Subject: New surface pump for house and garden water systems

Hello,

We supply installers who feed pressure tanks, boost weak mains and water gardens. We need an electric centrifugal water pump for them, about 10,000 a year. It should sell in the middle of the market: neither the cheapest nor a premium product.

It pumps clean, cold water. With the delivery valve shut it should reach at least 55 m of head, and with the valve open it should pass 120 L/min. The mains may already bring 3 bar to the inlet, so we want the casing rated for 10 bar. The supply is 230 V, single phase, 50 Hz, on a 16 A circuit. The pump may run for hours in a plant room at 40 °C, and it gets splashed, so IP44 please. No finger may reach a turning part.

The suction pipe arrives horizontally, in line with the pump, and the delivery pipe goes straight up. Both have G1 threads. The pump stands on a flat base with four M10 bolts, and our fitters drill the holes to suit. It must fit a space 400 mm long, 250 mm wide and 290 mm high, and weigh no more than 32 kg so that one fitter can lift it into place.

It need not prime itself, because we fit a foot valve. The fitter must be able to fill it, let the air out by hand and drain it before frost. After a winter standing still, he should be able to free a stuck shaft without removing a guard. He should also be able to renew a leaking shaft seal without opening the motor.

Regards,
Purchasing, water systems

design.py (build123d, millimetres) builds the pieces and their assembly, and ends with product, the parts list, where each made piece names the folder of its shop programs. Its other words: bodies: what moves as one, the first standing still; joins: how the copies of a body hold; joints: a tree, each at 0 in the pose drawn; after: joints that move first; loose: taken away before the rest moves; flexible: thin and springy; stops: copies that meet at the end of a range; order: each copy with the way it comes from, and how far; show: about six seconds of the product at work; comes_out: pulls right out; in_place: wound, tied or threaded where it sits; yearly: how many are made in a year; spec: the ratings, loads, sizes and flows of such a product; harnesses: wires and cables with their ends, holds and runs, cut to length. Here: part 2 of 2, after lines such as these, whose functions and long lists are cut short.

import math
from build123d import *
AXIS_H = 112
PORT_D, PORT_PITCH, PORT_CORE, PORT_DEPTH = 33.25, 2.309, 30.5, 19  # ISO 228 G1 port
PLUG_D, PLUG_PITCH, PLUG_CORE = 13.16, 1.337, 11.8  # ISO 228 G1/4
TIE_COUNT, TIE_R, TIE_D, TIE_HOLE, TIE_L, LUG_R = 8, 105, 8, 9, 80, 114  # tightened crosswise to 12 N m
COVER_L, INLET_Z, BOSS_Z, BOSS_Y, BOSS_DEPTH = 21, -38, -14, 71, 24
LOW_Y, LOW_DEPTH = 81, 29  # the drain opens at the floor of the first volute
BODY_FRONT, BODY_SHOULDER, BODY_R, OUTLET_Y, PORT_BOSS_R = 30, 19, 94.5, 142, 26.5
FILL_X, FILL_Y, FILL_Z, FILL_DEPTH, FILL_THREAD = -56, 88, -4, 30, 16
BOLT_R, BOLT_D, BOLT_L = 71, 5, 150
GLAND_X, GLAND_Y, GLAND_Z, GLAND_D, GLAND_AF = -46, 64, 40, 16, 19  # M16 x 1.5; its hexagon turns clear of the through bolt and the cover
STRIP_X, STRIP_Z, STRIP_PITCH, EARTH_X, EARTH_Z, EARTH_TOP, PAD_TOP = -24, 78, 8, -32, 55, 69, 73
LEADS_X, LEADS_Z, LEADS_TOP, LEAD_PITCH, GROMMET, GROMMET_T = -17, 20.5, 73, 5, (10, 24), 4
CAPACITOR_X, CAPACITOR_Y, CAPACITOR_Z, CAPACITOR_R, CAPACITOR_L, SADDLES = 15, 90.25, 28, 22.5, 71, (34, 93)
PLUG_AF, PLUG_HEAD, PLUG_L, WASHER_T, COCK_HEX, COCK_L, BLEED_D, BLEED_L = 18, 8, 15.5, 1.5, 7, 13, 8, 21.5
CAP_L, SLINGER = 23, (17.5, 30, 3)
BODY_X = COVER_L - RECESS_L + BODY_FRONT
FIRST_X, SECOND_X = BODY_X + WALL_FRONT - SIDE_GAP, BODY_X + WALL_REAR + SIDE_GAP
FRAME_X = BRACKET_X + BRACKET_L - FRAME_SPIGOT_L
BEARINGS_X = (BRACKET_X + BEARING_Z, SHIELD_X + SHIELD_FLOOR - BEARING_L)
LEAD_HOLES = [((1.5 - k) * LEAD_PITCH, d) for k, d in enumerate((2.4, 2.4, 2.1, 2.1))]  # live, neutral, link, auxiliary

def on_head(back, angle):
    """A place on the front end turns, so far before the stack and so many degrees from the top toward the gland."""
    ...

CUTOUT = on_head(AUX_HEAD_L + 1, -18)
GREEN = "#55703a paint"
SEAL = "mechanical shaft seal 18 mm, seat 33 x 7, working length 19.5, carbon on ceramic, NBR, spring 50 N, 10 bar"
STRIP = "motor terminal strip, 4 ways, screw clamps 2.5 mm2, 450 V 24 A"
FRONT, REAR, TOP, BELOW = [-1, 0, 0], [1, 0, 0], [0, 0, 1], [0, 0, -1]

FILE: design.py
MADE = {
    "Pump body": ("cast iron", GREEN), "Suction cover": ("cast iron", GREEN), "Motor bracket": ("cast iron", GREEN), "Stage plate": ("cast iron", "black paint"),
    "First impeller": ("brass CC754S", "brass"), "Second impeller": ("brass CC754S", "brass"), "Spacer sleeve": ("brass C360", "brass"),
    "Plug": ("brass C360", "brass"), "Air cock": ("brass C360", "brass"), "Bleed screw": ("brass C360", "brass"), "Port cap": ("LDPE", "#d5dfe6 plastic"),
    "Shaft": ("stainless steel 420", "stainless steel"), "Slinger": ("rubber NBR", "black rubber"),
    "Rotor stack": ("electrical steel M400-50A", "steel"),
    "Rotor cage": ("aluminium A356", "aluminium"),
    "Stator stack": ("electrical steel M400-50A", "steel"), "Main winding": ("copper winding", "copper"), "Auxiliary winding": ("copper winding", "copper"),
    "Motor frame": ("aluminium A380", GREEN), "Rear shield": ("aluminium A380", GREEN), "Fan": ("PP", "black plastic"), "Fan cowl": ("steel DC01", GREEN),
    "Rear foot": ("PP", "#2f4429 plastic"), "Terminal cover": ("PC-ABS V0", "#22262e plastic"), "Cover gasket": ("rubber EPDM", "black rubber"),
    "Rating plate": ("PET", "#e2e2e2 plastic"), "Lead grommet": ("silicone", "black rubber"),
}


def copies(name, count):
    return [f"{name}-{k + 1}" for k in range(count)]


def put(way, travel, *names):
    return {"put": list(names), "from": way, "travel": travel}


def thread(male, d, pitch, start, way, length):
    return {"male": male, "d": d, "pitch": pitch, "from": list(start), "to": [s + w * length for s, w in zip(start, way)]}


THREADS = {
    "Pump body": [thread(False, PORT_D, PORT_PITCH, (0, OUTLET_Y, 0), (0, -1, 0), PORT_DEPTH), thread(False, PLUG_D, PLUG_PITCH, (FILL_X, FILL_Y, FILL_Z), (0, -1, 0), FILL_THREAD)],
    "Suction cover": [thread(False, PORT_D, PORT_PITCH, (0, 0, INLET_Z), TOP, PORT_DEPTH), *[thread(False, PLUG_D, PLUG_PITCH, (0, y, BOSS_Z), TOP, FILL_THREAD) for y in (BOSS_Y, -LOW_Y)]],
    "Plug": [thread(True, PLUG_D, PLUG_PITCH, (0, 0, -PLUG_L), TOP, PLUG_L - 2)],
    "Air cock": [thread(True, PLUG_D, PLUG_PITCH, (0, 0, -PLUG_L), TOP, PLUG_L - 2), thread(False, BLEED_D, 1, (0, 0, COCK_L), BELOW, 10)],
    "Bleed screw": [thread(True, BLEED_D, 1, (0, 0, 5), TOP, 8.5)],
}


def pole(number, side):
    return {"on": "Terminal strip clamps-1", "by": "ferrule", "at": [FRAME_X + STRIP_Z + side * 8.25, STRIP_X + (number - 2.5) * STRIP_PITCH, AXIS_H + PAD_TOP + 3.4], "out": [side, 0, 0]}


def lead(on, place, out, by="lead"):
    return {"on": on, "by": by, "at": list(place.position), "out": list((place * Pos(*out)).position - place.position)}


def grommet(number):
    return {"by": "Lead grommet-1", "at": [FRAME_X + LEADS_Z, LEADS_X + LEAD_HOLES[number][0], AXIS_H + LEADS_TOP - GROMMET_T / 2], "along": TOP}


def over_strip(y, back):
    """Two points that lead a wire over the capacitor's poles and round to the rear of the strip."""
    return [[FRAME_X + STRIP_Z, y, AXIS_H + PAD_TOP + 18], [FRAME_X + STRIP_Z + back, y - 6, AXIS_H + PAD_TOP + 14]]


product = {
    "name": "Two-stage centrifugal electric pump",
    "yearly": 10000,
    "pieces": {
        **{name: {"folder": name.lower().replace(" ", "_"), "material": material, "finish": finish, "threads": THREADS.get(name, [])} for name, (material, finish) in MADE.items()},
        "Tie bolt": {"bought": "ISO4017 M8x80", "finish": GREEN},  # the green is sprayed on the assembled pump
        "Through bolt": {"bought": "motor through bolt M5 x 150, socket head", "material": "steel", "finish": GREEN, "grams": 24, "threads": [thread(True, BOLT_D, 0.8, (0, 0, -BOLT_L), TOP, 22)]},
        "Cover screw": {"bought": "ISO7045 M4x12"},
        "Cowl screw": {"bought": "ISO7045 M4x8"},
        "Earth screw": {"bought": "ISO7045 M4x8"},
        "Earth washer": {"bought": "ISO7089 M4"},
        "Spring washer": {"bought": "DIN137 M4"},
        "Foot screw": {"bought": "ISO7045 M4x10"},
        "Strip screw": {"bought": "ISO7045 M2.5x12"},
        "Locknut": {"bought": "ISO7040 M10", "material": "stainless steel 304", "finish": "stainless steel"},
        "Impeller washer": {"bought": "ISO7089 M10", "material": "stainless steel 304", "finish": "stainless steel"},
        "Dowel pin": {"bought": "ISO2338 4x12", "material": "stainless steel 304", "finish": "stainless steel"},
        "Backing washer": {"bought": "shim washer 14 x 24 x 1.5, stainless", "material": "stainless steel 304", "finish": "stainless steel", "grams": 3.5},
        "Key": {"bought": "parallel key DIN6885 A 5 x 5 x 16, stainless", "material": "stainless steel 316", "finish": "stainless steel", "grams": 3},
        "Casing O-ring": {"bought": "ORING 177x2.5", "material": "rubber NBR"},
        "Bracket O-ring": {"bought": "ORING 174x2.5", "material": "rubber NBR"},
        "Stage O-ring": {"bought": "ORING 145x2.5", "material": "rubber NBR"},
        "Sealing washer": {"bought": "flat sealing ring G1/4, 13.3 x 21 x 1.5, aluminium", "material": "aluminium", "finish": "aluminium", "grams": 1},
        "Seal head": {"bought": SEAL, "material": "carbon, rubber NBR and stainless steel", "finish": "dark grey", "grams": 25},
        "Seal seat": {"bought": SEAL, "material": "alumina ceramic", "finish": "white", "grams": 10},
        "Seat gasket": {"bought": SEAL, "material": "rubber NBR", "finish": "black rubber", "grams": 2},
        "Bearing inner ring": {"bought": "BEARING 6204"},  # 2RS, greased for life; balls and seals are part of the rings
        "Bearing outer ring": {"bought": "BEARING 6204"},
        "Bore circlip": {"bought": "bore circlip DIN 472 47 x 1.75", "material": "spring steel", "finish": "blackened steel", "grams": 6.5},
        "Shaft circlip": {"bought": "shaft circlip DIN 471 20 x 1.2", "material": "spring steel", "finish": "blackened steel", "grams": 1.3},
        "Fan circlip": {"bought": "shaft circlip DIN 471 15 x 1", "material": "spring steel", "finish": "blackened steel", "grams": 0.7},
        "Wave washer": {"bought": "wave spring washer for bearing 6204, 46.6 x 39.2 x 0.6, 90 N", "material": "spring steel", "finish": "bright steel", "grams": 2.3, "flexible": True},
        "Cable gland": {"bought": "cable gland with hexagon pressure screw, M16 x 1.5, 19 across flats, nylon, IP54", "material": "PA6", "finish": "white plastic", "grams": 7,
                        "threads": [thread(True, GLAND_D, 1.5, (0, 0, 0), BELOW, 7)]},
        "Terminal strip housing": {"bought": STRIP, "material": "PA6", "finish": "white plastic", "grams": 3.5},
        "Terminal strip clamps": {"bought": STRIP, "material": "brass", "finish": "brass", "grams": 5},
        "Run capacitor": {"bought": "motor run capacitor 40 uF 450 V, 85 C, 45 x 71, leads", "material": "PP", "finish": "white plastic", "grams": 130},  # short can without a stud
        "Capacitor cushion": {"bought": "silicone sponge sleeve 44 x 3, 15 long", "material": "foam", "finish": "dark grey", "grams": 2},
        "Thermal cutout": {"bought": "bimetal thermal cut-out 130 C, 250 V 16 A, self-resetting, leads", "material": "PBT", "finish": "white plastic", "grams": 2},
    },
    "bodies": {
        "casing": ["Pump body-1"],
        "rotor": ["Shaft-1", "First impeller-1", "Second impeller-1", "Spacer sleeve-1", *copies("Key", 2), "Impeller washer-1", "Backing washer-1", "Locknut-1", "Seal head-1", "Slinger-1",
                  *copies("Bearing inner ring", 2), "Shaft circlip-1", "Rotor stack-1", "Rotor cage-1", "Fan-1", "Fan circlip-1"],
        "bleed screw": ["Bleed screw-1"], "inlet cap": ["Port cap-1"], "outlet cap": ["Port cap-2"],
    },
    "joins": [
        ["Rotor cage-1", "Rotor stack-1", "overmould"],
        *[[name, "Shaft-1", "press"] for name in ("Rotor stack-1", *copies("Bearing inner ring", 2), "Slinger-1", "Seal head-1", "Fan-1")],  # the stack is shrunk on hot
        ["Stator stack-1", "Motor frame-1", "press"], ["Lead grommet-1", "Motor frame-1", "press"],
        ["Seat gasket-1", "Motor bracket-1", "press"], ["Dowel pin-1", "Motor bracket-1", "press"],
        ["Main winding-1", "Stator stack-1", "glue"], ["Auxiliary winding-1", "Stator stack-1", "glue"], ["Thermal cutout-1", "Main winding-1", "glue"],  # laced and varnished
        *[[name, "Run capacitor-1", "press"] for name in copies("Capacitor cushion", 2)], ["Rating plate-1", "Terminal cover-1", "glue"],
        ["Bore circlip-1", "Rear shield-1", "snap"], ["Shaft circlip-1", "Shaft-1", "snap"], ["Fan circlip-1", "Shaft-1", "snap"],
    ],
    "joints": [
        {"name": "shaft", "type": "hinge", "on": "casing", "moves": "rotor", "at": [BEARINGS_X[0], 0, AXIS_H], "axis": FRONT},
        {"name": "bleed", "type": "screw", "on": "casing", "moves": "bleed screw", "at": [BOSS_Z, 0, AXIS_H + BOSS_Y], "axis": FRONT, "pitch": 1, "range": [0, 3240], "comes_out": True},
        {"name": "inlet cap", "type": "slide", "on": "casing", "moves": "inlet cap", "at": [INLET_Z, 0, AXIS_H], "axis": FRONT, "range": [0, 35], "loose": True},
        {"name": "outlet cap", "type": "slide", "on": "casing", "moves": "outlet cap", "at": [BODY_X, 0, AXIS_H + OUTLET_Y], "axis": TOP, "range": [0, 35], "loose": True},
    ],
    "stops": [{"joint": "bleed", "at": 0, "between": ["Bleed screw-1", "Air cock-1"]}],
    "order": [
        {"group": "shield", "steps": [{"put": ["Rear shield-1"]}, put(FRONT, 40, "Bearing inner ring-2", "Bearing outer ring-2"), put(FRONT, 30, "Bore circlip-1")]},
        {"group": "rotor", "steps": [{"put": ["Rotor stack-1"]}, put(REAR, 120, "Rotor cage-1"), put(FRONT, 200, "Shaft-1"),  # the cage is cast in place
                                     put(FRONT, 140, "Bearing inner ring-1", "Bearing outer ring-1"), put(FRONT, 130, "Slinger-1"),
                                     put(REAR, 70, "@shield"), put(REAR, 40, "Shaft circlip-1")]},
        {"group": "stator", "steps": [{"put": ["Stator stack-1"]}, {"put": ["Auxiliary winding-1"], "in_place": "wound"}, {"put": ["Main winding-1"], "in_place": "wound"},
                                      put(TOP, 30, "Thermal cutout-1"), put(REAR, 170, "Motor frame-1"), put(TOP, 30, "Lead grommet-1"), put([0, -1, 0], 50, "Cable gland-1")]},
        {"put": ["Motor bracket-1"]},
        put(REAR, 40, "Wave washer-1"), put(REAR, 60, "@stator"), put(REAR, 280, "@rotor"), put(REAR, 200, *copies("Through bolt", 4)),
        put(FRONT, 120, "Seat gasket-1", "Seal seat-1", "Seal head-1"), put(FRONT, 90, "Backing washer-1"), put([0, 1, 0], 30, "Key-2"), put(FRONT, 30, "Dowel pin-1"),
        {"group": "plate", "steps": [{"put": ["Stage plate-1"]}, put(FRONT, 30, "Stage O-ring-1")]},
        put(FRONT, 100, "@plate"), put(FRONT, 90, "Second impeller-1"), put(FRONT, 60, "Spacer sleeve-1"),
        {"group": "body", "steps": [{"put": ["Pump body-1"]}, put(FRONT, 30, "Casing O-ring-1"), put(REAR, 30, "Bracket O-ring-1")]},
        put(FRONT, 120, "@body"), {"put": ["Key-1"], "path": [[0, 8, 0], [-50, 0, 0]]},
        put(FRONT, 50, "First impeller-1"), put(FRONT, 30, "Impeller washer-1"), put(FRONT, 30, "Locknut-1"),  # 20 N m
        put(FRONT, 50, "Suction cover-1"), put(REAR, 80, *copies("Tie bolt", TIE_COUNT)),
        put(TOP, 40, "Sealing washer-1"), put(TOP, 40, "Plug-1"), put(FRONT, 30, "Sealing washer-2", "Sealing washer-3"), put(FRONT, 40, "Plug-2", "Air cock-1"), put(FRONT, 30, "Bleed screw-1"),
        put(REAR, 40, "Fan-1"), put(REAR, 20, "Fan circlip-1"), put(REAR, 80, "Fan cowl-1"),
        put(TOP, 60, "Spring washer-1"), put(TOP, 60, "Cowl screw-1"), put([0, 1, 0], 40, "Spring washer-2"), put([0, 1, 0], 40, "Cowl screw-2"),
        put(BELOW, 20, "Rear foot-1"), put(BELOW, 50, "Spring washer-3"), put(BELOW, 50, "Foot screw-1"),
        put(TOP, 40, "Terminal strip housing-1", "Terminal strip clamps-1"), put(TOP, 40, *copies("Strip screw", 2), "Earth washer-1"),
        put(TOP, 40, "Spring washer-4"), put(TOP, 40, "Earth screw-1"),
        {"group": "capacitor", "steps": [{"put": ["Run capacitor-1"]}, put(FRONT, 40, "Capacitor cushion-1"), put(REAR, 40, "Capacitor cushion-2")]},
        put(TOP, 60, "Cover gasket-1"), put(TOP, 60, "@capacitor"), put(TOP, 60, "Terminal cover-1"), put(TOP, 60, *copies("Cover screw", 4), "Rating plate-1"),
        put(FRONT, 30, "Port cap-1"), put(TOP, 30, "Port cap-2"),
    ],
    "harnesses": [  # the installer's switched and fused cable goes to the earth screw and to the sides of poles 1 (L) and 2 (N) that face the gland
        {"name": "Live lead", "after": "Earth screw-1", "ends": {"pole": pole(1, 1), "cutout": lead("Thermal cutout-1", CUTOUT * Pos(2, -7, 2), (0, -1, 0))},
         "holds": {"grommet": grommet(0)}, "runs": [["cutout", 35, "grommet", 140, *over_strip(-13, 29), "pole"]], "wires": [["L", "pole.1", "cutout.1", "1 mm2 brown silicone", 9.5]]},
        {"name": "Common point", "after": "Thermal cutout-1",  # laced and varnished with the end turns
         "ends": {"cutout": lead("Thermal cutout-1", CUTOUT * Pos(0, 7, 2), (0, 1, 0)), "main": lead("Main winding-1", on_head(19, -55), (0, -1, 0.4), "weld"),
                  "aux": lead("Auxiliary winding-1", on_head(9, -55), (0, -1, 0.4), "weld")},
         "runs": [["cutout", 32, "main"], ["cutout", 33, "aux"]],
         "wires": [["COM", "cutout.1", "main.1", "1 mm2 black silicone", 6.8], ["COM", "cutout.1", "aux.1", "0.75 mm2 black silicone", 4.3]]},
        {"name": "Main leads", "after": "Earth screw-1", "ends": {"main": lead("Main winding-1", on_head(19, 19), (1, 0, 0.5)), "neutral": pole(2, 1), "link": pole(4, -1)},
         "holds": {"first": grommet(1), "second": grommet(2)},
         "runs": [["main", 27, "first", 120, *over_strip(-17, 23), "neutral"], ["main", 27, "second", 60, "link"]],
         "wires": [["N", "main.1", "neutral.1", "1 mm2 blue silicone", 9.5], ["N", "main.1", "link.1", "0.75 mm2 blue silicone", 4.3]]},
        {"name": "Auxiliary lead", "after": "Earth screw-1", "ends": {"aux": lead("Auxiliary winding-1", on_head(7, 26), (0, 0, 1)), "pole": pole(3, -1)},
         "holds": {"grommet": grommet(3)}, "runs": [["aux", 23, "grommet", 60, "pole"]], "wires": [["AUX", "aux.1", "pole.1", "0.75 mm2 red silicone", 4.3]]},
        {"name": "Capacitor leads", "after": "@capacitor",
         "ends": {"can": {"on": "Run capacitor-1", "by": "lead", "at": [FRAME_X + CAPACITOR_Z + CAPACITOR_L, CAPACITOR_X, AXIS_H + CAPACITOR_Y], "out": REAR, "row": TOP, "pitch": 4},
                  "link": pole(4, 1), "aux": pole(3, 1)},
         "runs": [["can", 55, "link"], ["can", 60, "aux"]],
         "wires": [["N", "can.1", "link.1", "0.75 mm2 white", 4.3], ["AUX", "can.2", "aux.1", "0.75 mm2 white", 4.3]]},
    ],
    "show": [{"move": {"inlet cap": 35, "outlet cap": 35}, "seconds": 1.5}, {"move": {"bleed": 720}, "seconds": 0.8}, {"move": {"bleed": 0}, "seconds": 0.8},
             {"move": {"shaft": 2160}, "seconds": 3, "steady": True}],
    "spec": {
        "volts": 230, "watts": 1500, "ip": 44, "size": [354, 217, 256], "grams": 28900,  # watts at the shaft; about 2100 are drawn
        "mates": [["Suction cover-1", "G1 port", [INLET_Z, 0, AXIS_H], FRONT], ["Pump body-1", "G1 port", [BODY_X, 0, AXIS_H + OUTLET_Y], TOP]],
        "loads": [*[{"in": name, "bar": 10} for name in ("Pump body-1", "Suction cover-1", "Motor bracket-1")], {"joint": "shaft", "newton_metres": 5}],
        "flows": [{"of": "water", "bar": 10, "in": [INLET_Z + CAP_L + 2, 0, AXIS_H], "out": [BODY_X, 0, AXIS_H + OUTLET_Y - CAP_L - 3], "bore": 4},
                  {"of": "air", "bar": 10, "in": [FIRST_X - 15, 0, AXIS_H + BOSS_Y], "out": [BOSS_Z - BLEED_L + 2, 0, AXIS_H + BOSS_Y], "open": {"bleed": 720}, "shut": {"bleed": 0}}],
    },
}
